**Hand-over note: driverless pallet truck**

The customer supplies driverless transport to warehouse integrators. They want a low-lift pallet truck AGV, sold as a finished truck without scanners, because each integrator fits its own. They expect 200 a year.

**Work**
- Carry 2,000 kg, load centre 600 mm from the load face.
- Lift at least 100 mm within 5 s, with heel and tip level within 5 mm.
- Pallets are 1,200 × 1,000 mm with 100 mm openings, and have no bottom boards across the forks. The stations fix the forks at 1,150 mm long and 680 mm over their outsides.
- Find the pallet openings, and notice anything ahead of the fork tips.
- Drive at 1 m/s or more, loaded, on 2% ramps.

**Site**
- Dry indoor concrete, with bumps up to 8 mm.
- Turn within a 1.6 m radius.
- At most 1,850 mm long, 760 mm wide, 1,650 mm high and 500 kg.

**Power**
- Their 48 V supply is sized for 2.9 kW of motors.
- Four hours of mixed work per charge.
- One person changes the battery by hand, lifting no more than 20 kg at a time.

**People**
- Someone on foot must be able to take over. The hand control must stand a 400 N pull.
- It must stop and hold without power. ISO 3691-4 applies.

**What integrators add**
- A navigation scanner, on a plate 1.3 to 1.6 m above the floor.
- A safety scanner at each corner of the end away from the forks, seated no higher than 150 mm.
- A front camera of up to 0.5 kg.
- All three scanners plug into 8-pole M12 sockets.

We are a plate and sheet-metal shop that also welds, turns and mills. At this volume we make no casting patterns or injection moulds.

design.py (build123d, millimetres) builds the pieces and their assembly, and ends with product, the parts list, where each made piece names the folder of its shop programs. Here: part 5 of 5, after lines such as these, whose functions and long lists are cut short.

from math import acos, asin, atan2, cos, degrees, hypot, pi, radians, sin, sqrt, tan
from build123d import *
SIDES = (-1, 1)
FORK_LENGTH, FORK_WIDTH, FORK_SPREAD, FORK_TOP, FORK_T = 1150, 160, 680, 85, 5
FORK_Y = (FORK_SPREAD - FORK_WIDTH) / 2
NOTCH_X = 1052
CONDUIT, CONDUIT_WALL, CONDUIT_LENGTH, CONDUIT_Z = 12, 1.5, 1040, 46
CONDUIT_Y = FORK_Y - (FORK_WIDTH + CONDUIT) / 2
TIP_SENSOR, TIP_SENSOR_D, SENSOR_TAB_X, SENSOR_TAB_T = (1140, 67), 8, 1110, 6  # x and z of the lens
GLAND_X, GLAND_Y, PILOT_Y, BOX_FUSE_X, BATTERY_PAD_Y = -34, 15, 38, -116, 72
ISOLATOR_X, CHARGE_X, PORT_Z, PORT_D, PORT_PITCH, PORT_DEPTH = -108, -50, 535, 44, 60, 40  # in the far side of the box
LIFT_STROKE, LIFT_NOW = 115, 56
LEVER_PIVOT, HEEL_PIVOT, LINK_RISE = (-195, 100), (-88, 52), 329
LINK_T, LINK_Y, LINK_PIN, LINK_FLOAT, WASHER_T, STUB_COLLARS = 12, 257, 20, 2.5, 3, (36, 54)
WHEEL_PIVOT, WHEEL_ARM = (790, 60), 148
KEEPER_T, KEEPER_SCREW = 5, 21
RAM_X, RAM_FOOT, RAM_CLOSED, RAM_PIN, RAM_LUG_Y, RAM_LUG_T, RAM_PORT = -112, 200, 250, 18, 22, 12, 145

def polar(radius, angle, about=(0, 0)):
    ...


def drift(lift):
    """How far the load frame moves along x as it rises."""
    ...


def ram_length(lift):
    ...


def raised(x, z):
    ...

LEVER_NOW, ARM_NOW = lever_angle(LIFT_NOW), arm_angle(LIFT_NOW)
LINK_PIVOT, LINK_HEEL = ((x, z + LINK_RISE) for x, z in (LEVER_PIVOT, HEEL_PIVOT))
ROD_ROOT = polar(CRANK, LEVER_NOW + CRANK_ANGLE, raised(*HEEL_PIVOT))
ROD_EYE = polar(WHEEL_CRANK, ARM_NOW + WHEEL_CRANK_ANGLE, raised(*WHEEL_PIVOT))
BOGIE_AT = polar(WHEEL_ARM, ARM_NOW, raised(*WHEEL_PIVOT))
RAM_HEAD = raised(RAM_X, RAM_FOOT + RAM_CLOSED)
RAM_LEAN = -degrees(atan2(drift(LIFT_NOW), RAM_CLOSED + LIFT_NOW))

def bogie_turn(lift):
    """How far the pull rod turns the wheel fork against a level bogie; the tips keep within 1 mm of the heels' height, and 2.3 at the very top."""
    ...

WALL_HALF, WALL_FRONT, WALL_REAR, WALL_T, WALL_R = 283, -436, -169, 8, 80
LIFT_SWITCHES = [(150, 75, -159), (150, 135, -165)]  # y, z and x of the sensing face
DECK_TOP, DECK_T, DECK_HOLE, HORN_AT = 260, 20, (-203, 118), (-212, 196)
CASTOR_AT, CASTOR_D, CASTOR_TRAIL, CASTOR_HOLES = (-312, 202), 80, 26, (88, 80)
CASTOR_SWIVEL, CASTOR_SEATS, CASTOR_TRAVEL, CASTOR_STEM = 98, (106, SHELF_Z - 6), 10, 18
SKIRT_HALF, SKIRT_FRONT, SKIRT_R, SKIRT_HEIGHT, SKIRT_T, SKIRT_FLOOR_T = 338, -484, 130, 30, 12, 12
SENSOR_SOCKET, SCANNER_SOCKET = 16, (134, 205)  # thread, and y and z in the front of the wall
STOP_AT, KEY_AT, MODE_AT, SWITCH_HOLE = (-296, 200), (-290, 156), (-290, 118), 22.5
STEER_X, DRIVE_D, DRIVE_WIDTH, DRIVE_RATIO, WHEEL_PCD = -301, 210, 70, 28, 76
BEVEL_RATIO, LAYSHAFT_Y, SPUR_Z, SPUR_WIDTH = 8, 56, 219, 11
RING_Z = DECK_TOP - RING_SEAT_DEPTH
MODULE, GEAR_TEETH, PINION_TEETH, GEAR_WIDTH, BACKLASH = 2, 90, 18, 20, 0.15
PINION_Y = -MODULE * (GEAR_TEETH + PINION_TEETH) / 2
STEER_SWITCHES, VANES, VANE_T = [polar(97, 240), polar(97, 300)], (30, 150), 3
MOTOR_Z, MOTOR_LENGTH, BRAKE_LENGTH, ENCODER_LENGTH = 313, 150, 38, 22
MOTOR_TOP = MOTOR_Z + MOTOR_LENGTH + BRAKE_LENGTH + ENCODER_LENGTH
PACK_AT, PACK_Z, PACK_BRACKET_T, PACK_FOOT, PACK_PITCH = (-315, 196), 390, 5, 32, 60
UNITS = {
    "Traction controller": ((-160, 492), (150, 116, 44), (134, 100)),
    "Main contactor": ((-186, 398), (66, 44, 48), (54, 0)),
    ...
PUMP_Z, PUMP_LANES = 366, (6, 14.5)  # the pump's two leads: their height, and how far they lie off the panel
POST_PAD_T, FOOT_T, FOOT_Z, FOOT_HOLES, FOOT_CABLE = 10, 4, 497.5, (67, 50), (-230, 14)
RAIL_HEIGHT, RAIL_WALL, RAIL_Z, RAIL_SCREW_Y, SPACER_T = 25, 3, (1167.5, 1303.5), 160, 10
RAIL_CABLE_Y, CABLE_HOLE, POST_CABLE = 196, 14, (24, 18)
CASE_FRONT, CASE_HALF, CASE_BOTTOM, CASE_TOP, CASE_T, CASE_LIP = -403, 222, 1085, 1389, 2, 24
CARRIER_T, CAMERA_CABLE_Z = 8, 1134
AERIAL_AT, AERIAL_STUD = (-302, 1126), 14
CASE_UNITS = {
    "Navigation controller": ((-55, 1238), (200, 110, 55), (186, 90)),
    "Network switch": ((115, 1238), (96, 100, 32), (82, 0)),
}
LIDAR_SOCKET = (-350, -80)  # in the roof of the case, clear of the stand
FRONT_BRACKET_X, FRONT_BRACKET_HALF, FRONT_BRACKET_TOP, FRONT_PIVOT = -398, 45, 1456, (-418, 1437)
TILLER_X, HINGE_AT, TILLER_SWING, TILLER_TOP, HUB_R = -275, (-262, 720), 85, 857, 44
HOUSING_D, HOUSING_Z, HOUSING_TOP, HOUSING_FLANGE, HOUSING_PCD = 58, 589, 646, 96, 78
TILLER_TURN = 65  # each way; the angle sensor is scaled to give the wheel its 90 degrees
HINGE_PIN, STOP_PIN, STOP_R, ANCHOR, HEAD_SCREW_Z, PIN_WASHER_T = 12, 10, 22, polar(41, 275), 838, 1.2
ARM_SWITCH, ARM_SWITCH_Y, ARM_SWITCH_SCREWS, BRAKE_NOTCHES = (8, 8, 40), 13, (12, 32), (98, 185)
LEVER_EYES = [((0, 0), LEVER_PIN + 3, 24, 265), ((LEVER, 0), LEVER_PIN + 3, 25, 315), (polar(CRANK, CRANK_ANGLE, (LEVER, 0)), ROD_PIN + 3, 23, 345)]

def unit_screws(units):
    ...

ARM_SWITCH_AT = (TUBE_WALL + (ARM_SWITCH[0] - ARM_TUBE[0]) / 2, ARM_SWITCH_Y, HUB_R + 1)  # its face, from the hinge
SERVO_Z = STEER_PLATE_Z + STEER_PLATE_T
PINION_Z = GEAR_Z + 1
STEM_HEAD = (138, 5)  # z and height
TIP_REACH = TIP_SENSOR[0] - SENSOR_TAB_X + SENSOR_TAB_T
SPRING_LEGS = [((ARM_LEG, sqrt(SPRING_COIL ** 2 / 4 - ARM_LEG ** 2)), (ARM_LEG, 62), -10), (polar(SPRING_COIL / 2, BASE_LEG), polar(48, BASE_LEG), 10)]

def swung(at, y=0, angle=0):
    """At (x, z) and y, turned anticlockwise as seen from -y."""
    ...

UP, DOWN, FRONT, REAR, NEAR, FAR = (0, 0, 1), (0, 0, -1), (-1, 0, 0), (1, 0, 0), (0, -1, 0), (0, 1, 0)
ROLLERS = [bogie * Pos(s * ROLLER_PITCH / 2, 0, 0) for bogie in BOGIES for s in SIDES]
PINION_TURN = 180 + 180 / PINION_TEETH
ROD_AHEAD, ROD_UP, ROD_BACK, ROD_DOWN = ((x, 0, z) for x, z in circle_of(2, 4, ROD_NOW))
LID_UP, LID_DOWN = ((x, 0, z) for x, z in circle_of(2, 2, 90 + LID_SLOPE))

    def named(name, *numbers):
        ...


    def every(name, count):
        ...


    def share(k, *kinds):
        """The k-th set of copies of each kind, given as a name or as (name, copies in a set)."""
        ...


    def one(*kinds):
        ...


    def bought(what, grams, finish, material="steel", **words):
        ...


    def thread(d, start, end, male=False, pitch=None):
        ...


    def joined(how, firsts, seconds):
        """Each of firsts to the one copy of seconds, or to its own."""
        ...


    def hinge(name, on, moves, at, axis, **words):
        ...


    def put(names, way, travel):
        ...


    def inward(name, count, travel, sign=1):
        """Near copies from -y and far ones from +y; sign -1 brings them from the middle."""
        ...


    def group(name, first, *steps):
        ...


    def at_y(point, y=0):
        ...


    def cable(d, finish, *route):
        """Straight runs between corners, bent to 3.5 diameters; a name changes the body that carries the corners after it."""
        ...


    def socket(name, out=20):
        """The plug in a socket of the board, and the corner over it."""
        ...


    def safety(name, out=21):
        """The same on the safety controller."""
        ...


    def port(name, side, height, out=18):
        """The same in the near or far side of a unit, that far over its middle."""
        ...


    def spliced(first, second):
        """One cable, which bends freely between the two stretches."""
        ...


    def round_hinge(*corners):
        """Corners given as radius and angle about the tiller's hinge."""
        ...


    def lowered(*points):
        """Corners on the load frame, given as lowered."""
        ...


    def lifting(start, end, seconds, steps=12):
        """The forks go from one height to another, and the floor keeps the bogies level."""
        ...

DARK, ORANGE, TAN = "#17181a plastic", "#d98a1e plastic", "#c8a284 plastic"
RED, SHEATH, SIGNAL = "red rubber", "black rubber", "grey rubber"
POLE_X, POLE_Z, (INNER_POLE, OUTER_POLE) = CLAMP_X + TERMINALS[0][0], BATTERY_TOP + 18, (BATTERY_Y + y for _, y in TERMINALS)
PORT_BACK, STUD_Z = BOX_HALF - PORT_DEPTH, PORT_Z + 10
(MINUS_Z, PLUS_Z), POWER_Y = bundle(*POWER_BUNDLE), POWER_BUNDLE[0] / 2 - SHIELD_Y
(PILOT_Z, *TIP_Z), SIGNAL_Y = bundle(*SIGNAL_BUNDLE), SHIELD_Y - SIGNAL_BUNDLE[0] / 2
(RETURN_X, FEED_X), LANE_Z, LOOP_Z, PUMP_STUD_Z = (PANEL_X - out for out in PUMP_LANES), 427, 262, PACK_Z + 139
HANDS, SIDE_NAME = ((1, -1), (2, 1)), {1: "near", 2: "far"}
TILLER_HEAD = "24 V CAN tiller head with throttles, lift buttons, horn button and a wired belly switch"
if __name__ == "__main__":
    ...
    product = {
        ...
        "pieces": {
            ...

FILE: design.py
            "Tiller head": bought(TILLER_HEAD, 1100, "#4a4d53 plastic", "PA6", threads=[thread(5, at_y((0, HEAD_SCREW_Z - TILLER_TOP), s * 17), at_y((0, HEAD_SCREW_Z - TILLER_TOP), s * 9)) for s in SIDES]),
            **{f"{side} grip": bought(TILLER_HEAD, 130, DARK, "PA6") for side in ("Near", "Far")},
            **{f"{side} throttle": bought(TILLER_HEAD, 25, ORANGE, "PA6") for side in ("Near", "Far")},
            **{f"{side} lift button": bought(TILLER_HEAD, 3, ORANGE, "PA6") for side in ("Near", "Far")},
            "Horn pad": bought(TILLER_HEAD, 8, ORANGE, "PA6"),
            "Belly button": bought(TILLER_HEAD, 30, "#9a2c28 plastic", "PA6"),
        },
        "bodies": {
            "chassis": one("Chassis wall"),
            "load frame": one("Box shell", "Box back", "Box floor", "Near box cheek", "Far box cheek", ("Heel plate", 2), "Head plate", ("Ram lug", 2), ("Box stub", 2),
                              ("Box web", 4), ("Battery guide", 4), "Heel beam", ("Fork channel", 2), ("Fork rib", 4), ("Pivot pad", 4), ("Nose band", 2), ("Tip plate", 2), ("Sensor tab", 2), ("Conduit", 2),
                              ("Tip photocell", 2), ("Conduit grommet", 2), ("Conduit end", 2), ("Battery", 2), ("Bay strip", 10), "Battery clamp", ("Battery pad", 2), ("Clamp screw", 2), ("Fuse screw", 2), ("Gland", 2),
                              "Pilot gland", "Charge socket", "Isolator", ("Socket screw", 4), "Lid", ("Lid end", 2), ("Lid handle screw", 4), "Lid screw",
                              ("Heel pin", 2), ("Heel spacer", 4), ("Heel shim", 4), ("Fork bush", 4), ("Wheel shim", 4), ("Fork nipple", 4))
            + named("Fuse", 2) + named("Handle", 3, 4) + named("Link washer", 2, 4) + named("Link screw", 2, 4) + share(2, "Ram pin", "Ram clip", ("Keeper", 2), ("Keeper screw", 4)),
            "lever": one(("Lever", 2), "Lever shaft", ("Lever bush", 4), ("Crank bush", 2), ("Lever nipple", 6)),
            "barrel": one("Barrel"),
            "ram": one("Ram"),
            **{f"{side} link": share(k, "Upper link", ("Link bush", 2)) for k, side in SIDE_NAME.items()},
            **{f"{side} rod": share(k, ("Rod bar", 2), "Rod block", "Turnbuckle", "Rod stud", "Rod nut", "Stud nut", ("Rod eye", 2), "Rod pin", "Rod lock", "Eye pin", ("Eye nipple", 2), "Eye clip") for k, side in SIDE_NAME.items()},
            **{f"{side} wheel fork": share(k, ("Wheel arm", 2), "Wheel web", ("Wheel lug", 2), ("Lug bush", 2), "Wheel pin", ("Wheel lock", 2), ("Trunnion", 2), ("Trunnion lock", 2)) for k, side in SIDE_NAME.items()},
            **{f"{side} bogie": share(k, ("Bogie plate", 2), ("Bogie bush", 2), ("Roller axle", 2), ("Roller inner ring", 4), ("Roller shim", 4), ("Axle screw", 4)) for k, side in SIDE_NAME.items()},
            **{f"roller {k}": share(k, "Roller hub", "Roller tyre", ("Roller outer ring", 2)) for k in range(1, 5)},
            "steering": one("Slewing inner ring", "Drive gearbox", "Traction stator", "Brake", "Encoder", "Ring gear", ("Vane", 2), ("Gear screw", 6)),
            "drive wheel": one("Drive hub", "Drive rim", "Drive tyre", ("Wheel screw", 5)),
            "layshaft": one("Layshaft"),
            "rotor": one("Traction rotor", "Motor pinion"),
            "pinion": one("Steering shaft", "Key", "Pinion", "Pinion screw"),
            **{f"{side} castor stem": share(k, "Castor stem") for k, side in SIDE_NAME.items()},
            **{f"{side} castor": share(k, "Castor fork") for k, side in SIDE_NAME.items()},
            **{f"{side} castor wheel": share(k, "Castor wheel") for k, side in SIDE_NAME.items()},
            "tiller base": one("Spindle", ("Tiller inner ring", 2), "Spindle spacer", "Spindle shim", "Stop cam", "Spindle nut", "Sensor hub", "Collar screw", ("Tiller ear", 2), ("Tiller shoe", 2), "Tiller wrap",
                               ("Ear bush", 2), "Spring anchor", "Tiller spring", "Drag spring", "Spindle grommet"),
            "tiller": one("Hinge pin", "Stop pin", "Spring sleeve", ("Tiller cheek", 2), "Tiller tube", "Arm switch", ("Switch screw", 2), ("Tiller washer", 4), ("Tiller screw", 4), ("Head screw", 2),
                          "Tiller head", "Near grip", "Far grip", "Near throttle", "Far throttle", "Near lift button", "Far lift button", "Belly button", "Horn pad"),
        },
        # Wrapped bushes and spring pins are sold oversize for their H7 holes, and are drawn as fitted
        "joins": [
            *joined("weld", one("Back plate", "Deck", ("Castor shelf", 2), ("Castor gusset", 2), ("Chassis stub", 2), "Near chassis cheek", "Far chassis cheek", ("Cheek end", 4),
                                "Skirt floor", ("Scanner pad", 2), ("Post pad", 2)), one("Chassis wall")),
            *joined("weld", one("Deck", ("Lever lug", 2), ("Ram bracket", 2), ("Loom shield", 2)), one("Back plate")),
            *joined("weld", one(("Castor gusset", 2), ("Hood tab", 2)), one("Deck")),
            *joined("weld", every("Castor gusset", 2), every("Castor shelf", 2)),
            *joined("weld", named("Cheek end", 1, 3, 2, 4), one("Near chassis cheek", "Far chassis cheek")),
            *joined("weld", one("Skirt rim", ("Scanner pad", 2)), one("Skirt floor")),
            *joined("weld", one("Box back", "Box floor", "Near box cheek", "Far box cheek", ("Heel plate", 2), "Head plate", ("Box stub", 2), ("Box web", 4),
                                ("Battery guide", 4), "Heel beam", ("Fork channel", 2), ("Fork rib", 4)), one("Box shell")),
            *joined("weld", one("Box floor", "Near box cheek", "Far box cheek", "Head plate", ("Box web", 4)), one("Box back")),
            *joined("weld", one("Near box cheek", "Far box cheek", ("Fork rib", 4), ("Box web", 4), "Heel beam"), one("Box floor")),
            *joined("weld", every("Heel plate", 2), one("Near box cheek", "Far box cheek")),
            *joined("weld", every("Ram lug", 2) + named("Box web", 1, 3), one("Head plate")),
            *joined("weld", every("Lid end", 2), one("Lid")),
            *joined("weld", every("Lever", 2), one("Lever shaft")),
            *[join for k, _ in HANDS for join in (
                *joined("weld", share(k, ("Fork rib", 2), ("Pivot pad", 2), "Tip plate", "Nose band", "Conduit"), share(k, "Fork channel")),
                *joined("weld", share(k, "Nose band", "Sensor tab"), share(k, "Tip plate")),
                *joined("weld", share(k, ("Rod bar", 2)), share(k, "Rod block")),
                *joined("weld", share(k, ("Rod eye", 2)), share(k, "Rod stud")),
                *joined("weld", share(k, ("Wheel arm", 2)), share(k, ("Wheel lug", 2))),
                *joined("weld", share(k, ("Wheel lug", 2)), share(k, "Wheel web")),
                *joined("weld", share(k, "Post cap", "Post foot") + every("Rail", 2), share(k, "Post")),
                *joined("press", share(k, ("Lever bush", 2), "Crank bush"), share(k, "Lever")),
                *joined("press", share(k, ("Link bush", 2)), share(k, "Upper link")),
                *joined("press", 2 * share(k, "Wheel pin") + share(k, ("Wheel arm", 2)), share(k, ("Wheel lock", 2))))],
            *joined("weld", every("Rail spacer", 2), every("Rail", 2)),
            *joined("weld", one("Camera bracket"), one("Rail")),
            *joined("weld", every("Case side", 2), one("Case shell")),
            *joined("weld", one("Lidar foot", "Lidar plate"), one("Lidar post")),
            *joined("weld", one(("Tiller ear", 2), "Tiller wrap"), one("Spindle")),
            *joined("weld", every("Tiller shoe", 2), every("Tiller ear", 2)),
            *joined("weld", every("Tiller ear", 2), one("Tiller wrap")),
            *joined("weld", every("Tiller cheek", 2), one("Tiller tube")),
            *joined("glue", one("Hood top", ("Hood strap", 6)), one("Hood wall")),
            *joined("glue", every("Hood strap", 6), one("Hood top")),
            *joined("glue", every("Battery pad", 2), one("Battery clamp")),
            *joined("glue", every("Bay strip", 10), one(("Box web", 4), ("Battery guide", 4)) + named("Box back", 1, 1)),
            *joined("press", every("Roller outer ring", 8), named("Roller hub", 1, 1, 2, 2, 3, 3, 4, 4)),
            *joined("press", every("Tiller outer ring", 2), one("Tiller housing")),
            *joined("press", every("Ring dowel", 2), one("Deck")),
            *joined("press", every("Tiller ear", 2), one("Spring anchor")),
            *joined("press", every("Ear bush", 2), every("Tiller ear", 2)),
            *joined("press", every("Fork bush", 4), every("Pivot pad", 4)),
            *joined("press", every("Bogie bush", 4), every("Bogie plate", 4)),
            *joined("press", every("Trunnion", 4) + every("Wheel arm", 4), every("Trunnion lock", 4)),
            *joined("press", every("Lug bush", 4), every("Wheel lug", 4)),
            *joined("press", every("Rod pin", 2), named("Rod bar", 1, 3)),
            # Nuts and standoffs are clinched into the sheet; grommets and the trim are pushed in by hand and grip with their lips
            *joined("press", one(("Cover nut", 6), ("Roof nut", 6)), one("Case shell")),
            *joined("press", every("Standoff", 4), one("Panel")),
            *joined("press", one("Trunk grommet", ("Camera grommet", 2), "Spindle grommet", ("Conduit grommet", 2), ("Conduit end", 2), "Window trim"),
                    named("Case shell", 1, 1, 1) + one("Spindle") + named("Box shell", 1, 1) + one(("Conduit", 2), "Back plate")),
            *joined("snap", one("Duct cover"), one("Duct")),
            *joined("tie", one(("Power tie", 2), ("Signal tie", 2)), named("Loom shield", 1, 1, 2, 2)),
            *joined("snap", one(("Ram clip", 2), ("Eye clip", 2), ("Rod lock", 2)), one(("Ram pin", 2), ("Eye pin", 2), ("Rod pin", 2))),
        ],
        "joints": [
            hinge("traction", "steering", "drive wheel", (STEER_X, 0, DRIVE_D / 2), FAR),
            hinge("steering", "chassis", "steering", (STEER_X, 0, RING_Z), UP, range=[-90, 90]),
            hinge("barrel", "chassis", "barrel", (RAM_X, 0, RAM_FOOT), NEAR),
            {"name": "lift", "type": "slide", "on": "barrel", "moves": "ram", "at": at_y(RAM_HEAD), "axis": at_y(polar(1, 90 + RAM_LEAN)),
             "range": [ram_length(lift) - ram_length(LIFT_NOW) for lift in (0, LIFT_STROKE)]},
            hinge("lever", "chassis", "lever", at_y(LEVER_PIVOT), NEAR),
            hinge("heel", "lever", "load frame", at_y(raised(*HEEL_PIVOT)), NEAR),
            hinge("layshaft", "steering", "layshaft", (STEER_X, LAYSHAFT_Y, SPUR_Z), UP),
            hinge("rotor", "steering", "rotor", (STEER_X, 0, MOTOR_Z), UP),
            hinge("pinion", "chassis", "pinion", (STEER_X, PINION_Y, PINION_Z), UP),
            *[joint for k, s in HANDS for side in [SIDE_NAME[k]] for joint in (
                hinge(f"{side} link", "chassis", f"{side} link", at_y(LINK_PIVOT, s * LINK_Y), NEAR),
                hinge(f"{side} rod", "lever", f"{side} rod", at_y(ROD_ROOT, s * FORK_Y), NEAR),
                hinge(f"{side} wheel fork", "load frame", f"{side} wheel fork", at_y(raised(*WHEEL_PIVOT), s * FORK_Y), NEAR),
                # A bogie rocks freely and the floor keeps it level; its range is what the lift turns it through
                hinge(f"{side} bogie", f"{side} wheel fork", f"{side} bogie", at_y(BOGIE_AT, s * FORK_Y), NEAR, range=[bogie_turn(lift) for lift in (0, LIFT_STROKE)], holds_by="load"),
                {"name": f"{side} castor spring", "type": "slide", "on": "chassis", "moves": f"{side} castor stem", "at": (CASTOR_AT[0], s * CASTOR_AT[1], STEM_HEAD[0]), "axis": UP,
                 "range": [0, CASTOR_TRAVEL]},
                hinge(f"{side} castor", f"{side} castor stem", f"{side} castor", (CASTOR_AT[0], s * CASTOR_AT[1], CASTOR_SWIVEL), UP),
                hinge(f"{side} castor wheel", f"{side} castor", f"{side} castor wheel", (CASTOR_AT[0] + CASTOR_TRAIL, s * CASTOR_AT[1], CASTOR_D / 2), FAR))],
            *[hinge(f"roller {k + 1}", f"{SIDE_NAME[k // 2 + 1]} bogie", f"roller {k + 1}", tuple(roller.position), FAR) for k, roller in enumerate(ROLLERS)],
            hinge("tiller swivel", "chassis", "tiller base", (TILLER_X, 0, HOUSING_TOP), UP, range=[-TILLER_TURN, TILLER_TURN], holds_by=one("Drag spring", "Drag washer")),
            hinge("tiller", "tiller base", "tiller", at_y(HINGE_AT), NEAR, range=[0, TILLER_SWING], holds_by="hand"),
        ],
        "stops": [
            *[{"joint": f"{side} castor spring", "at": at, "between": share(k, "Castor stem", "Castor plate")} for k, side in SIDE_NAME.items() for at in (0, CASTOR_TRAVEL)],
            *[{"joint": "tiller", "at": at, "between": one("Stop pin", "Tiller ear")} for at in (0, TILLER_SWING)],
            *[{"joint": "tiller swivel", "at": s * TILLER_TURN, "between": one("Stop cam") + named("Stop screw", 3 - k)} for k, s in HANDS],
        ],
        "loops": [
            {"between": ["ram", "load frame"], "at": at_y(RAM_HEAD), "axis": NEAR},
            *[{"between": [f"{SIDE_NAME[k]} link", "load frame"], "at": at_y(raised(*LINK_HEEL), s * LINK_Y), "axis": NEAR} for k, s in HANDS],
            *[{"between": [f"{SIDE_NAME[k]} rod", f"{SIDE_NAME[k]} wheel fork"], "at": at_y(ROD_EYE, s * FORK_Y), "axis": NEAR} for k, s in HANDS],
        ],
        "couples": [
            {"follows": "layshaft", "drive": "traction", "ratio": -BEVEL_RATIO, "between": one("Layshaft", "Drive hub"), "unit": True},
            {"follows": "rotor", "drive": "layshaft", "ratio": -DRIVE_RATIO / BEVEL_RATIO, "between": one("Motor pinion", "Layshaft"), "unit": True},
            {"follows": "pinion", "drive": "steering", "ratio": -GEAR_TEETH / PINION_TEETH, "between": one("Pinion", "Ring gear")},
        ],
        "rolls": {"along": REAR, "driven_by": "traction",
                  "wheels": [["traction", "Drive tyre-1"], *[[f"roller {k}", f"Roller tyre-{k}"] for k in range(1, 5)],
                             *[[f"{side} castor wheel", f"Castor wheel-{k}"] for k, side in SIDE_NAME.items()]]},
        "springs": [
            {"copy": "Tiller spring-1", **{word: [body, (HINGE_AT[0] + x, y, HINGE_AT[1] + z)] for word, body, (_, (x, z), y) in zip(("to", "from"), ("tiller", "tiller base"), SPRING_LEGS)}},
            *[{"copy": f"Castor spring-{k}", **{word: [body, (CASTOR_AT[0], s * CASTOR_AT[1], z)] for word, body, z in zip(("to", "from"), (f"{SIDE_NAME[k]} castor stem", "chassis"), CASTOR_SEATS)}}
              for k, s in HANDS],
        ],
        "drives": [
            {"joint": "traction", "by": one("Traction stator", "Traction rotor"), "rated": 127, "peak": 280, "speed": 640, "brake": True},
            {"joint": "steering", "by": one("Steering gearbox", "Steering shaft"), "rated": 108, "peak": 220, "speed": 90},
            # The lift has no brake of its own: the check valve of the power pack holds the ram, and the load lowers it
            {"joint": "lift", "by": one("Barrel", "Ram"), "rated": 25000, "peak": 30000, "speed": 35, "brake": True},
        ],
        "tools": [{"on": f"Fork channel-{k}", "at": at_y(raised(600, FORK_TOP), s * FORK_Y), "payload_kg": 1000} for k, s in HANDS],
        "carries": [{"on": every("Fork channel", 2), "newtons": 19620}],

        # 48 V, 16 mm2: two batteries in series through a 100 A fuse, with the charge socket across both. Plus goes through the isolator to a second 100 A fuse on the panel,
        # the main contactor, then traction controller (90 A) and pump contactor (60 A). Two short 16 mm2 links feed the fuse block from the main contactor's studs, and every thinner
        # lead starts behind a blade fuse there: converter 10 A (1.5 mm2), steering driver 25 A (4 mm2), and the two precharge leads 2 A each (0.75 mm2).
        # 24 V, 10 A: the converter, fed from before the main contactor and woken by the key, supplies the interface board, and through it all that follows.
        # Stop chain: both poles of the stop button and the OSSD pairs of the two scanner sockets go to the safety controller; so do, by the board, the key's reset, both poles of the
        # mode selector, the contactor's mirror contact, the navigation controller's enable, the arm switch, the belly switch and the charge socket's pilot.
        # Its two force-guided contacts feed the brake coil, both contactor coils and the lowering valve, and its STO outputs go to both drivers: when it opens,
        # the motors lose torque and supply and the brake closes. It closes again only at a reset, with the mirror contact shut.
        # In both modes it opens for the stop button, the pilot, and a selector that reports both modes or neither for more than half a second.
        # Automatic: the arm stands upright. The chain needs both scanners and the enable, and opens if the arm is pulled down or the belly button is pressed.
        # Manual, at 0.8 m/s: scanners, enable, arm and belly are muted in the chain, and the last two act by wire on the traction controller, with no reset.
        # The arm switch is its interlock, which brakes outside 10 to 77 degrees; the belly switch is its emergency reverse, which drives the truck away from the operator.
        # The chain's contacts also pull in the board's precharge relay, 47 ohm across the main contactor; the traction controller closes the contactor once its link is charged.
        # Traction motor: three phases and the encoder lead from the traction controller. Brake: from the board, switched on its low side by the traction controller.
        # Steering servo: one hybrid cable from the steering driver. Pump motor: from the pump contactor. The board drives that contactor, the lowering valve and the horn.
        # Lift and steering switches, and on by the trunk to the navigation controller; CAN joins it to both drivers, the tiller head and the angle sensor.
        # The navigation controller feeds the camera and the lidar socket over one cable each, and the network switch over a data lead and a power lead; a coaxial lead goes on to the aerial.
        "cables": [
            # Batteries, isolator and charge socket; the lift is taken up by loops behind the ram
            *[cable(8, SHEATH, *lowered((POLE_X, s * INNER_POLE, POLE_Z), (POLE_X, s * INNER_POLE, 582), (BOX_FUSE_X, s * 16, 582), (BOX_FUSE_X, s * 16, 550))) for s in SIDES],
            cable(8, RED, *lowered((POLE_X, OUTER_POLE, POLE_Z), (POLE_X, OUTER_POLE, STUD_Z), (ISOLATOR_X + 10, OUTER_POLE, STUD_Z), (ISOLATOR_X + 10, PORT_BACK - 10, STUD_Z))),
            cable(8, RED, *lowered((ISOLATOR_X - 10, PORT_BACK - 10, STUD_Z), (ISOLATOR_X - 10, 130, STUD_Z), (GLAND_X, GLAND_Y, STUD_Z), (GLAND_X, GLAND_Y, 450), (-44, 24, 400)),
                  "chassis", (-42, 24, LOOP_Z), (-42, -36, LOOP_Z), (-42, POWER_Y, PLUS_Z), (-208, POWER_Y, PLUS_Z), (-240, -90, 354), (-240, -90, 395)),
            cable(8, SHEATH, *lowered((POLE_X, -OUTER_POLE, POLE_Z), (POLE_X, -OUTER_POLE, 540), (-52, -120, STUD_Z), (GLAND_X, -GLAND_Y, STUD_Z), (GLAND_X, -GLAND_Y, 450), (-58, 0, 400)),
                  "chassis", (-54, 24, 340), (-54, 24, LOOP_Z), (-54, -36, LOOP_Z), (-54, POWER_Y, MINUS_Z), (-198, POWER_Y, MINUS_Z), (-198, -153, MINUS_Z), (-238, -153, 430), (-238, -151, 448)),
            cable(6, RED, *lowered((CHARGE_X, PORT_BACK, PORT_Z - 12), (CHARGE_X, 225, PORT_Z - 12), (POLE_X, OUTER_POLE + 4, POLE_Z - 6))),
            cable(6, SHEATH, *lowered((CHARGE_X + 12, PORT_BACK, PORT_Z + 6), (CHARGE_X + 12, 230, PORT_Z + 6), (-20, 205, 562), (-20, -225, 562), (-20, -225, 505), (POLE_X, -OUTER_POLE - 4, POLE_Z - 6))),
            cable(4, SIGNAL, *socket("charger", 30), (-250, 90, 470), (-238, 88, 420), (-216, 86, 384), (-209, 84, 350), (-204, 72, PILOT_Z), (-190, SIGNAL_Y, PILOT_Z), (-66, SIGNAL_Y, PILOT_Z), (-64, 35, 280), (-28, 35, 280),
                  *lowered((-38, 35, 400), (GLAND_X, PILOT_Y, 440), (GLAND_X, PILOT_Y, 562), (-62, 70, 562), (-62, 205, 562), (-62, 230, PORT_Z + 6), (-62, PORT_BACK, PORT_Z + 6))),
            # Power on the panel; the pump's leads cross it through the clips and the duct
            cable(8, RED, (-240, -125, 398), (-240, -171, 398)),
            cable(8, RED, (-241, -198, 401), (-238, -198, 447)),
            *[cable(8, RED, (-243, y, 395), (-243, y, 339)) for y in (-198, -174)],
            cable(8, RED, (-242, -195, 397), (-242, -192, PUMP_Z), (FEED_X, -112, PUMP_Z), (FEED_X, 118, PUMP_Z), (-240, 150, PUMP_Z), (-240, 193, PUMP_Z), (-240, 193, 395)),
            cable(8, RED, (-240, 217, 401), (-243, 217, 440), (-261, 183, 495), (-261, 183, PUMP_STUD_Z)),
            cable(8, SHEATH, (-238, -144, 448), (-238, -143, 432), (RETURN_X, -143, PUMP_Z), (RETURN_X, 185, PUMP_Z), (-222, 235, PUMP_Z), (-238, 231, 440), (-261, 209, 495), (-261, 209, PUMP_STUD_Z)),
            # Fused branches, and their returns
            cable(5, RED, (-212, -218, 335), (-212, -236, 335), (-209, -236, LANE_Z), (-209, -84, LANE_Z), (-209, -66, 424), (-209, -54, 424)),
            cable(5, SHEATH, (-237, -146, 446), (-240, -108, 430), (-212, -74, 416), (-212, -54, 416)),
            cable(3.6, RED, (-212, -218, 301), (-212, -236, 301), (-218, -238, 340), (-215, -236, LANE_Z), (-215, -72, LANE_Z), (-218, -72, 496), (-212, -54, 496)),
            cable(3.6, SHEATH, (-237, -148, 453), (-242, -104, 452), (-224, -72, 470), (-222, -72, 504), (-212, -54, 504)),
            *[cable(2.4, RED, *socket("precharge", out), (-203 - out, 80, 452), (x, 66, 436), (x, 66, 392), (x, -66, 392), (x, -66, LANE_Z), (x, y, LANE_Z), (-204, y, end), (-204, -218, end))
              for out, x, y, end in ((10, -199, -230, 335), (13, -202, -235, 301))],
            cable(5, SIGNAL, *socket("supply", 24), (-218, 66, 502), port("Converter", 1, -18)[0]),
            # Motors, brake, coils and horn
            *[cable(6, "orange rubber", (-241, y, 534), (-300, y, 540), (x, y, 570), (x, -50, 570), "steering", (-347, at, 570), (-347, at, MOTOR_TOP))
              for x, y, at in ((-410, -160, 8), (-400, -138, 0), (-390, -116, -8))],
            cable(4, SIGNAL, (-235, -104, 488), (-235, -70, 488), (-250, -70, 542), (-330, -70, 548), "steering", (-312, 0, 548), (-312, 0, MOTOR_TOP)),
            cable(4, SIGNAL, *socket("brake", 16), (-262, 110, 548), (-378, 78, 548), (-378, 45, 560), "steering", (-347, 16, 560), (-347, 16, MOTOR_TOP)),
            cable(6, "orange rubber", *port("Steering driver", -1, 20, 32), (-254, -90, 474), (-254, -182, SERVO_Z + 152), (STEER_X, -182, SERVO_Z + 152), (STEER_X, PINION_Y - 40, SERVO_Z + 152)),
            cable(4, SIGNAL, *socket("traction"), (-215, 70, 560), (-215, -70, 560), (-229, -84, 505), (-229, -84, 468), (-235, -104, 468)),
            cable(4, SIGNAL, *socket("steering", 18), (-220, 78, 470), *port("Steering driver", 1, 20, 10)[::-1]),
            cable(4, SIGNAL, *socket("main coil", 28), (-228, 76, 448), (-206, 72, 424), (-206, 72, 391), (-206, -72, 391), (-214, -72, 420), (-250, -100, 420), (-250, -160, 416), (-239, -180, 413)),
            cable(4, SIGNAL, *socket("pump coil", 18), (-239, 205, 419)),
            cable(4, SIGNAL, *socket("valve", 44), (-262, 128, 445), (-383, 128, 445), (-383, 186, 445), (-383, 186, PACK_Z + 32)),
            cable(4, SIGNAL, *socket("horn", 14), (-218, 178, 340), (DECK_HOLE[0], 142, 300), (DECK_HOLE[0], 142, 219), (HORN_AT[0], HORN_AT[1] - 19, DECK_TOP - DECK_T - 9)),
            # Stop chain; the leads of the button and the keys hang in loops, and are unplugged with the hood drawn off
            *[cable(d, SIGNAL, *socket(name, 48), *safety(other)[::-1]) for d, name, other in ((5, "safety power", "power"), (5, "safety", "signals"))],
            cable(4, SIGNAL, *safety("stop", 25), (-290, 136, 455), (-405, 140, 455), (-405, 232, 455), (-405, 232, 582), (-345, STOP_AT[1], 582), (STOP_AT[0] - 15, STOP_AT[1], 582)),
            cable(4, SIGNAL, *socket("key", 28), (-232, 180, 564), (-395, 180, 564), (-395, 180, 475), (-395, 145, 475), (-395, 145, 582), (-335, KEY_AT[1], 582), (KEY_AT[0] - 15, KEY_AT[1], 582)),
            cable(4, SIGNAL, *socket("mode", 36), (-242, 132, 560), (-384, 132, 560), (-384, 132, 475), (-384, 100, 475), (-384, 100, 582), (-335, MODE_AT[1], 582), (MODE_AT[0] - 15, MODE_AT[1], 582)),
            cable(5, SIGNAL, *safety("far scanner"), (-250, 124, 335), (DECK_HOLE[0], 108, 305), (DECK_HOLE[0], 108, 205), (-245, *SCANNER_SOCKET), (WALL_FRONT + 12, *SCANNER_SOCKET)),
            cable(5, SIGNAL, *safety("near scanner"), (-250, 110, 335), (DECK_HOLE[0], 98, 305), (DECK_HOLE[0], 98, 200), (-188, 60, 190), (-188, -100, 190),
                  *[(x, -SCANNER_SOCKET[0], SCANNER_SOCKET[1]) for x in (-245, WALL_FRONT + 12)]),
            # Tiller; its cable slides in the spindle as the arm swings
            cable(4, SIGNAL, *socket("angle"), (-240, 100, 560), (-275, 60, 560), (-275, 25, 560)),
            spliced(cable(5, SIGNAL, *socket("tiller", 30), (-250, 80, 532), (TILLER_X, 0, 532), (TILLER_X, 0, 600), "tiller base", (TILLER_X, 0, 678), *round_hinge((43, 217), (41, 200))),
                    cable(5, SIGNAL, "tiller", *round_hinge((41, 118), (44, 97)), (HINGE_AT[0], 0, 800), (HINGE_AT[0], 0, TILLER_TOP))),
            cable(3, SIGNAL, "tiller", *[(HINGE_AT[0] + ARM_SWITCH_AT[0], ARM_SWITCH_Y, HINGE_AT[1] + ARM_SWITCH_AT[2] + z) for z in (ARM_SWITCH[2], 46)], (HINGE_AT[0] - 4, 5, 826), (HINGE_AT[0] - 4, 5, TILLER_TOP)),
            *[cable(4, SIGNAL, *socket(name, 14), (-218, lane, 340), (DECK_HOLE[0], y, 300), (DECK_HOLE[0], y, 200), (x, at, 170), (x, at, z), (face - 36, at, z))
              for name, lane, x, y, (at, z, face) in zip(("bottom", "top"), (167, 157), (-232, -222), (130, 120), LIFT_SWITCHES)],
            cable(4, SIGNAL, *socket("left", 34), (-234, 78, 436), (-211, 74, 412), (-211, 74, 385), (-211, -70, 385), (STEER_X + STEER_SWITCHES[1][0], STEER_SWITCHES[1][1], 378),
                  (STEER_X + STEER_SWITCHES[1][0], STEER_SWITCHES[1][1], SERVO_Z + 16)),
            cable(4, SIGNAL, *socket("right", 26), (-226, 84, 440), (-206, 80, 420), (-206, 80, 380), (-206, -74, 380), (-256, -100, 378), (-256, -155, 378), (STEER_X + STEER_SWITCHES[0][0], -155, 378),
                  (STEER_X + STEER_SWITCHES[0][0], STEER_SWITCHES[0][1], 378), (STEER_X + STEER_SWITCHES[0][0], STEER_SWITCHES[0][1], SERVO_Z + 16)),
            *[cable(4, SIGNAL, *socket(name, out), (-203 - out, 88, 432), (-190 - out, 88, 405), (-214, lane, 378), (-208, lane, z), (-190, SIGNAL_Y, z), (turn, SIGNAL_Y, z), (turn, SIGNAL_Y, top),
                    *lowered((x, SIGNAL_Y, top - LIFT_NOW), (x, SIGNAL_Y, 200), (x - 14, s * 30, 150), (x - 14, s * 30, 90), (x - 14, s * CONDUIT_Y, CONDUIT_Z), (NOTCH_X, s * CONDUIT_Y, CONDUIT_Z),
                             (NOTCH_X, s * 215, CONDUIT_Z), (1022, s * 230, 56), (1022, s * FORK_Y, TIP_SENSOR[1]), (TIP_SENSOR[0] - TIP_REACH - 10, s * FORK_Y, TIP_SENSOR[1])))
              for name, out, lane, s, x, turn, top, z in zip(("near tip", "far tip"), (15, 21), (78, 72), SIDES, (-30, -24), (-60, -66), (424, 430), TIP_Z)],
            # Gantry
            cable(7, SIGNAL, *socket("trunk", 28), (FOOT_CABLE[0], 245, FOOT_Z), (FOOT_CABLE[0], 312, FOOT_Z), (FOOT_CABLE[0], 312, RAIL_Z[0] + 2),
                  (FOOT_CABLE[0], RAIL_CABLE_Y, RAIL_Z[0]), (-338, RAIL_CABLE_Y, RAIL_Z[0]), (-338, 5, 1150), (-338, 5, 1186)),
            cable(5, SIGNAL, (-240, 0, CAMERA_CABLE_Z), (-338, 0, CAMERA_CABLE_Z), (-338, -25, 1160), (-338, -25, 1186)),
            cable(5, "blue rubber", (-342, -55, 1192), (-364, -55, 1192), (-364, 115, 1202), (-319, 115, 1202)),
            cable(4, SIGNAL, (-342, -85, 1192), (-374, -85, 1192), (-374, 115, 1220), (-319, 115, 1220)),
            cable(5, SIGNAL, (-342, -115, 1192), (-364, -115, 1192), (-364, -115, 1300), (*LIDAR_SOCKET, 1340), (*LIDAR_SOCKET, CASE_TOP - 12)),
            cable(3, SHEATH, *[at_y(AERIAL_AT, y) for y in (CASE_HALF - 12, 185)], (-352, 160, AERIAL_AT[1]), (-352, 160, 1238), (-352, 115, 1238), (-319, 115, 1238)),
            cable(11, SHEATH, (PACK_AT[0] + 20, PACK_AT[1] - 64, PACK_Z), (PACK_AT[0] + 20, 90, PACK_Z), (-218, 90, 344), (-218, 0, 344), "barrel",
                  tuple((swung((RAM_X, RAM_FOOT), 0, RAM_LEAN) * Pos(-46, 0, RAM_PORT)).position)),
        ],
        "order": [
            # The chassis is welded
            {"put": one("Chassis wall")},
            put(one("Deck"), REAR, 270),
            put(every("Castor shelf", 2), DOWN, 120),
            put(every("Castor gusset", 2), REAR, 100),
            *inward("Chassis stub", 1, 60, -1),
            put(one("Back plate"), REAR, 20),
            put(every("Lever lug", 2), DOWN, 100),
            put(one(("Ram bracket", 2), ("Loom shield", 2)), REAR, 20),
            *inward("Cheek end", 2, 20),
            put(one("Near chassis cheek"), NEAR, 70),
            put(one("Far chassis cheek"), FAR, 70),
            put(one("Skirt floor"), DOWN, 20),
            put(one("Skirt rim"), DOWN, 40),
            put(every("Scanner pad", 2) + every("Hood tab", 2), UP, 140),
            *inward("Post pad", 1, 20),

            # Castors, slewing ring, drive unit and ram
            *[step for k, _ in HANDS for step in (
                put(share(k, "Castor plate", "Castor stem", "Castor spring", "Castor fork", "Castor wheel"), DOWN, 170),
                put(share(k, ("Castor screw", 4)), DOWN, 160))],
            put(every("Ring dowel", 2), UP, 30),
            put(one("Slewing outer ring", "Slewing inner ring"), UP, 360),
            put(every("Ring screw", 8), UP, 60),
            {"group": "drive", "steps": [
                {"put": one("Drive gearbox", "Drive hub", "Layshaft", "Motor pinion", "Traction stator", "Traction rotor", "Brake", "Encoder")},
                put(one("Drive rim", "Drive tyre"), NEAR, 130),
                put(every("Wheel screw", 5), NEAR, 70)]},
            put(["@drive"], DOWN, 530),
            put(one("Ring gear"), UP, 320),
            put(every("Vane", 2), UP, 240),
            put(every("Gear screw", 6), UP, 290),
            put(one("Bottom switch", "Top switch"), FRONT, 24),
            put(one("Window trim"), FRONT, 16),
            put(every("Sensor socket", 2), FRONT, 16),
            put(one("Horn"), DOWN, 30),
            put(one("Barrel", "Ram"), REAR, 120),
            put(one("Ram pin"), NEAR, 70),
            put(one("Ram clip"), REAR, 40),
            {"put": one(("Power tie", 2), ("Signal tie", 2)), "in_place": "tied"},

            # The load frame is welded, and takes the linkage from below
            *[step for k, s in HANDS for step in (
                group(f"rod end {k}", f"Rod stud-{k}", *[put([eye], (0, t, 0), 20) for eye, t in zip(share(k, ("Rod eye", 2)), SIDES)], put(share(k, "Stud nut"), ROD_BACK, 50),
                      put(share(k, "Turnbuckle"), ROD_BACK, 35), put(share(k, "Rod nut"), ROD_BACK, 50)),
                group(f"rod {k}", f"Rod block-{k}", *[put([bar], (0, t, 0), 20) for bar, t in zip(share(k, ("Rod bar", 2)), SIDES)], put([f"@rod end {k}"], ROD_AHEAD, 45)),
                group(f"wheel fork {k}", f"Wheel web-{k}", *[put(share(2 * k - 1 + j, name), (0, t, 0), 22) for name in ("Wheel lug", "Wheel arm", "Lug bush") for j, t in enumerate(SIDES)]))],
            group("linkage", "Lever shaft-1", *inward("Lever", 1, 30), *inward("Lever bush", 2, 30), *inward("Crank bush", 1, 30),
                  *[put(named("Lever nipple", j + 1, j + 4), at_y(polar(1, LEVER_NOW + way)), 10) for j, (*_, way) in enumerate(LEVER_EYES)],
                  put(["@rod 1", "@rod 2"], ROD_AHEAD, 60), put(every("Rod pin", 2), NEAR, 70), put(every("Rod lock", 2), FAR, 8),
                  put(["@wheel fork 1", "@wheel fork 2"], ROD_UP, 70), put(every("Eye pin", 2), NEAR, 125), put(every("Eye clip", 2), ROD_DOWN, 30),
                  put(named("Eye nipple", 1, 3), NEAR, 16), put(named("Eye nipple", 2, 4), FAR, 16)),
            *[group(f"roller {k}", f"Roller axle-{k}", put(share(k, "Roller hub", "Roller tyre"), NEAR, 90),
                    *[put(share(2 * k - 1 + j, "Roller outer ring", "Roller inner ring"), (0, t, 0), 20) for j, t in enumerate(SIDES)],
                    *[put(share(2 * k - 1 + j, "Roller shim"), (0, t, 0), 10) for j, t in enumerate(SIDES)]) for k in range(1, 5)],
            *[group(f"bogie {k}", f"Bogie plate-{2 * k - 1}", put([f"@roller {2 * k - 1}", f"@roller {2 * k}"], FAR, 10), put(named("Bogie plate", 2 * k), FAR, 10),
                    *[put(named("Axle screw", 4 * k - 3 + j, 4 * k - 1 + j) + named("Bogie bush", 2 * k - 1 + j), (0, t, 0), 25) for j, t in enumerate(SIDES)]) for k in SIDE_NAME],
            group("head", "Head plate-1", put(every("Ram lug", 2), DOWN, 20)),  # welded and reamed before it goes into the box
            group("load frame", "Box shell-1",
                  *inward("Box stub", 1, 40, -1), put(one("Box floor"), FRONT, 190), put(one(("Box web", 4), "Heel beam"), FRONT, 190), put(every("Battery guide", 4), FRONT, 190),
                  put(["@head"], UP, 160), put(one("Box back"), FRONT, 40), put(one("Near box cheek"), NEAR, 60), put(one("Far box cheek"), FAR, 60),
                  *inward("Heel plate", 1, 20), put(every("Fork channel", 2), REAR, 20), put(every("Fork rib", 4) + every("Pivot pad", 4), DOWN, 110),
                  put(every("Tip plate", 2), REAR, 20), put(one(("Nose band", 2), ("Sensor tab", 2), ("Conduit", 2)), DOWN, 50),
                  put(named("Fork bush", 1, 3), FAR, 20), put(named("Fork bush", 2, 4), NEAR, 20), put(every("Fork nipple", 4), DOWN, 12),
                  put(every("Tip photocell", 2), FRONT, 40), put(every("Conduit grommet", 2), FRONT, 24), put(every("Conduit end", 2), REAR, 14),
                  put(["@linkage"], DOWN, 130), put(every("Heel spacer", 4), DOWN, 50), put(every("Heel shim", 4), DOWN, 50), *inward("Heel pin", 1, 140),
                  *[put(share(2 + k, kind), (0, s, 0), 16) for kind in ("Keeper", ("Keeper screw", 2)) for k, s in HANDS],
                  put(every("Wheel shim", 4), DOWN, 50), *inward("Wheel pin", 1, 165),
                  put(every("Wheel lock", 4), at_y(polar(1, ARM_NOW - 90)), 60),
                  put(["@bogie 1", "@bogie 2"], DOWN, 80), put(named("Trunnion", 1, 3), NEAR, 25), put(named("Trunnion", 2, 4), FAR, 25),
                  put(every("Trunnion lock", 4), at_y(polar(1, ARM_NOW - 90)), 50)),
            put(["@load frame"], REAR, 180),
            put(every("Lever shim", 4), DOWN, 60), *inward("Lever pin", 1, 115), *inward("Keeper", 1, 10), *inward("Keeper screw", 2, 16),
            {"put": named("Ram pin", 2), "path": [(0, -100, 0), (0, 0, 180)]},
            {"put": named("Ram clip", 2), "path": [(-52, 0, 0), (0, 0, 180)]},
            *[step for k, s in HANDS for step in (
                group(f"link {k}", f"Upper link-{k}", put(share(k, ("Link bush", 2)), (0, s, 0), 16)),
                {"put": [f"@link {k}"], "path": [(0, -s * 16, 0), (-200, 0, 0)]},
                put(share(k, ("Link washer", 2)), (0, -s, 0), 10), {"put": share(k, ("Link screw", 2)), "path": [(0, -s * 70, 0), (0, 0, 230)]})],

            # Steering servo, power pack, electrics and tiller
            put(every("Steering post", 3), UP, 30),
            {"group": "servo", "steps": [
                {"put": one("Steering gearbox", "Steering servo", "Steering shaft")}, put(one("Key"), (*polar(1, PINION_TURN), 0), 10), put(one("Steering plate"), DOWN, 50),
                put(every("Servo screw", 4), DOWN, 20), put(one("Pinion"), DOWN, 40), put(one("Pinion screw"), (*polar(1, PINION_TURN - 90), 0), 10), put(every("Steering switch", 2), UP, 24)]},
            put(["@servo"], UP, 320),
            put(every("Steering washer", 3), UP, 30),
            put(every("Steering screw", 3), UP, 105),
            group("pack", "Power pack-1", put(one("Pack bracket"), REAR, 20), put(every("Pack screw", 2), REAR, 20)),
            put(["@pack"], UP, 360),
            put(every("Bracket screw", 2), UP, 20),
            group("panel", "Panel-1", put(every("Standoff", 4), REAR, 16),
                  put(one("Traction controller", ("Contactor", 2), "Fuse", "Fuse block", "Converter", "Steering driver", "Safety controller", "Interface board", "Duct", ("Loom clip", 2)), FRONT, 20),
                  put(every("Unit screw", len(unit_screws(UNITS))) + one(("Board screw", 4), ("Duct screw", 2), ("Loom screw", 2)), FRONT, 16), put(one("Duct cover"), FRONT, 10)),
            put(["@panel"], UP, 340),
            {"put": every("Panel screw", 4), "path": [(-28, 0, 0), (0, 0, 250)]},
            group("tiller base", "Spindle-1", put(every("Tiller ear", 2), UP, 20), put(one("Tiller wrap"), REAR, 40), *inward("Tiller shoe", 1, 10),
                  *inward("Ear bush", 1, 10), put(one("Spring anchor"), NEAR, 45)),
            group("spring", "Tiller spring-1", put(one("Spring sleeve"), NEAR, 30)),
            group("arm", "Tiller tube-1", *inward("Tiller cheek", 1, 10), put(one("Arm switch"), DOWN, 130), put(every("Switch screw", 2), FRONT, 10)),
            group("tiller", "Tiller housing-1",
                  put(share(1, "Tiller outer ring", "Tiller inner ring"), DOWN, 16), put(one("Spindle spacer"), UP, 50), put(share(2, "Tiller outer ring", "Tiller inner ring"), UP, 16),
                  put(one("Bridge"), UP, 60), put(one(("Housing screw", 4), ("Stop screw", 2)), DOWN, 20), put(one("Tiller cover"), UP, 50),
                  put(one("Drag washer"), UP, 10), put(one("Drag spring"), UP, 10), put(["@tiller base"], UP, 105),
                  put(one("Spindle shim"), DOWN, 45), put(one("Stop cam"), DOWN, 45), put(one("Spindle nut"), DOWN, 35),
                  put(one("Angle sensor", "Sensor hub"), DOWN, 40), put(one("Sensor screw", "Spindle grommet"), DOWN, 45), put(one("Collar screw"), NEAR, 10),
                  put(["@spring"], FRONT, 90), put(["@arm"], UP, 110), put(one("Hinge pin", "Stop pin"), NEAR, 56),
                  put(one("Tiller head", "Near grip", "Far grip", "Near throttle", "Far throttle", "Near lift button", "Far lift button", "Belly button", "Horn pad"), UP, 40),
                  *inward("Tiller washer", 2, 10), *inward("Tiller screw", 2, 20), *inward("Head screw", 1, 20)),
            put(["@tiller"], UP, 80),
            put(every("Bridge screw", 4), FRONT, 24),

            # Batteries, hood and lid
            put(every("Bay strip", 10), UP, 430),
            put(every("Battery", 2), UP, 460),
            put(one("Pilot gland"), UP, 110),
            put(named("Fuse", 2) + every("Gland", 2), UP, 110),
            put(every("Fuse screw", 2), UP, 110),
            group("clamp", "Battery clamp-1", put(every("Battery pad", 2), DOWN, 10)),
            put(["@clamp"], UP, 130),
            put(every("Clamp screw", 2), UP, 110),
            put(one("Charge socket", "Isolator"), FAR, 55),
            put(every("Socket screw", 4), FAR, 16),
            group("hood", "Hood wall-1", put(every("Hood strap", 6), UP, 40), put(one("Hood top"), UP, 30), put(every("Handle", 2) + one("Stop button", "Key switch", "Mode selector"), UP, 30),
                  put(every("Hood handle screw", 4) + every("Contact block", 3), DOWN, 24)),
            put(["@hood"], FRONT, 270),
            *[put(named(name, *numbers), way, 16) for numbers, way in (((1, 2, 3, 4), UP), ((5, 6), FRONT)) for name in ("Limiter", "Hood screw")],
            group("lid", "Lid-1", *inward("Lid end", 1, 10), put(named("Handle", 3, 4), LID_UP, 20), put(every("Lid handle screw", 4), LID_DOWN, 12)),
            put(["@lid"], UP, 40),
            put(one("Lid screw"), REAR, 14),
            *[step for k, s in HANDS for way in [(*polar(1, s * 135), 0)] for step in (
                put(share(k, "Scanner mount"), way, 30), put(share(k, ("Mount screw", 2)), way, 16),
                *[put(share(2 * k - 1 + j, name), (*polar(sign * t, s * 135 + 90), 0), 12) for name, sign in (("Scanner screw", 1), ("Scanner nut", -1)) for j, t in enumerate(SIDES)])],

            # Gantry and overhead box
            group("lidar stand", "Lidar post-1", put(one("Lidar foot"), DOWN, 10), put(one("Lidar plate"), UP, 10)),
            group("case", "Case shell-1", *inward("Case side", 1, 10), put(one("Aerial"), FAR, 16), put(one("Aerial nut"), NEAR, 14),
                  *[{"put": named("Cover nut", j, j + 2, j + 4), "path": [(10, 0, 0), (0, 0, rise), (-40, 0, 0)]} for j, rise in ((1, 40), (2, -40))],
                  put(named("Sensor socket", 3), UP, 16), {"put": one(("Roof nut", 6), "Socket nut"), "path": [(0, 0, -50), (-140, 0, 0)]},
                  put(one("Front bracket"), UP, 10), *inward("Tilt screw", 1, 14), *inward("Tilt nut", 1, 10, -1), put(named("Roof screw", 5, 6), UP, 14),
                  put(["@lidar stand"], UP, 20), put(every("Roof screw", 4), UP, 14), {"put": named("Camera grommet", 2), "path": [(0, 0, -50), (-140, 0, 0)]}),
            group("carrier", "Carrier-1", put(one("Navigation controller", "Network switch"), FRONT, 20), put(every("Controller screw", len(unit_screws(CASE_UNITS))), FRONT, 14)),
            group("gantry", "Post-1", put(every("Rail", 2), FAR, 20), put(named("Post", 2), FAR, 20), put(every("Post cap", 2), UP, 10), *inward("Post foot", 1, 10, -1),
                  put(every("Rail spacer", 2), FRONT, 20), put(one("Camera bracket"), DOWN, 10), put(one("Camera"), DOWN, 40), *inward("Camera screw", 2, 12), put(every("Camera face screw", 3), REAR, 10),
                  put(["@case"], FRONT, 20), put(one("Trunk grommet", "Camera grommet"), FRONT, 140), put(["@carrier"], FRONT, 140), put(every("Rail screw", 4), REAR, 70),
                  put(one("Case cover"), FRONT, 10), put(every("Cover screw", 6), FRONT, 12)),
            put(["@gantry"], UP, 600),
            *inward("Post screw", 4, 16),
        ],
        "show": [
            *lifting(LIFT_NOW, 0, 0.8),
            {"move": {"traction": 330}, "seconds": 1},
            *lifting(0, LIFT_STROKE, 1.6),
            {"move": {"traction": 0}, "seconds": 1},
            {"move": {"steering": 60, "tiller swivel": TILLER_TURN * 60 / 90, "tiller": 45}, "seconds": 0.8},
            {"move": {"steering": -60, "tiller swivel": -TILLER_TURN * 60 / 90}, "seconds": 1.2},
            {"move": {"steering": 0, "tiller swivel": 0, "tiller": 0}, "seconds": 0.8},
        ],
        "spec": {"size": [FORK_LENGTH + drift(LIFT_NOW) - SKIRT_FRONT, FORK_SPREAD + 2 * KEEPER_T, FRONT_BRACKET_TOP],
                 "grams": 430000,
                 "volts": 48, "watts": 2900, "loads": [{"joint": "tiller", "newtons": 400}]},
    }
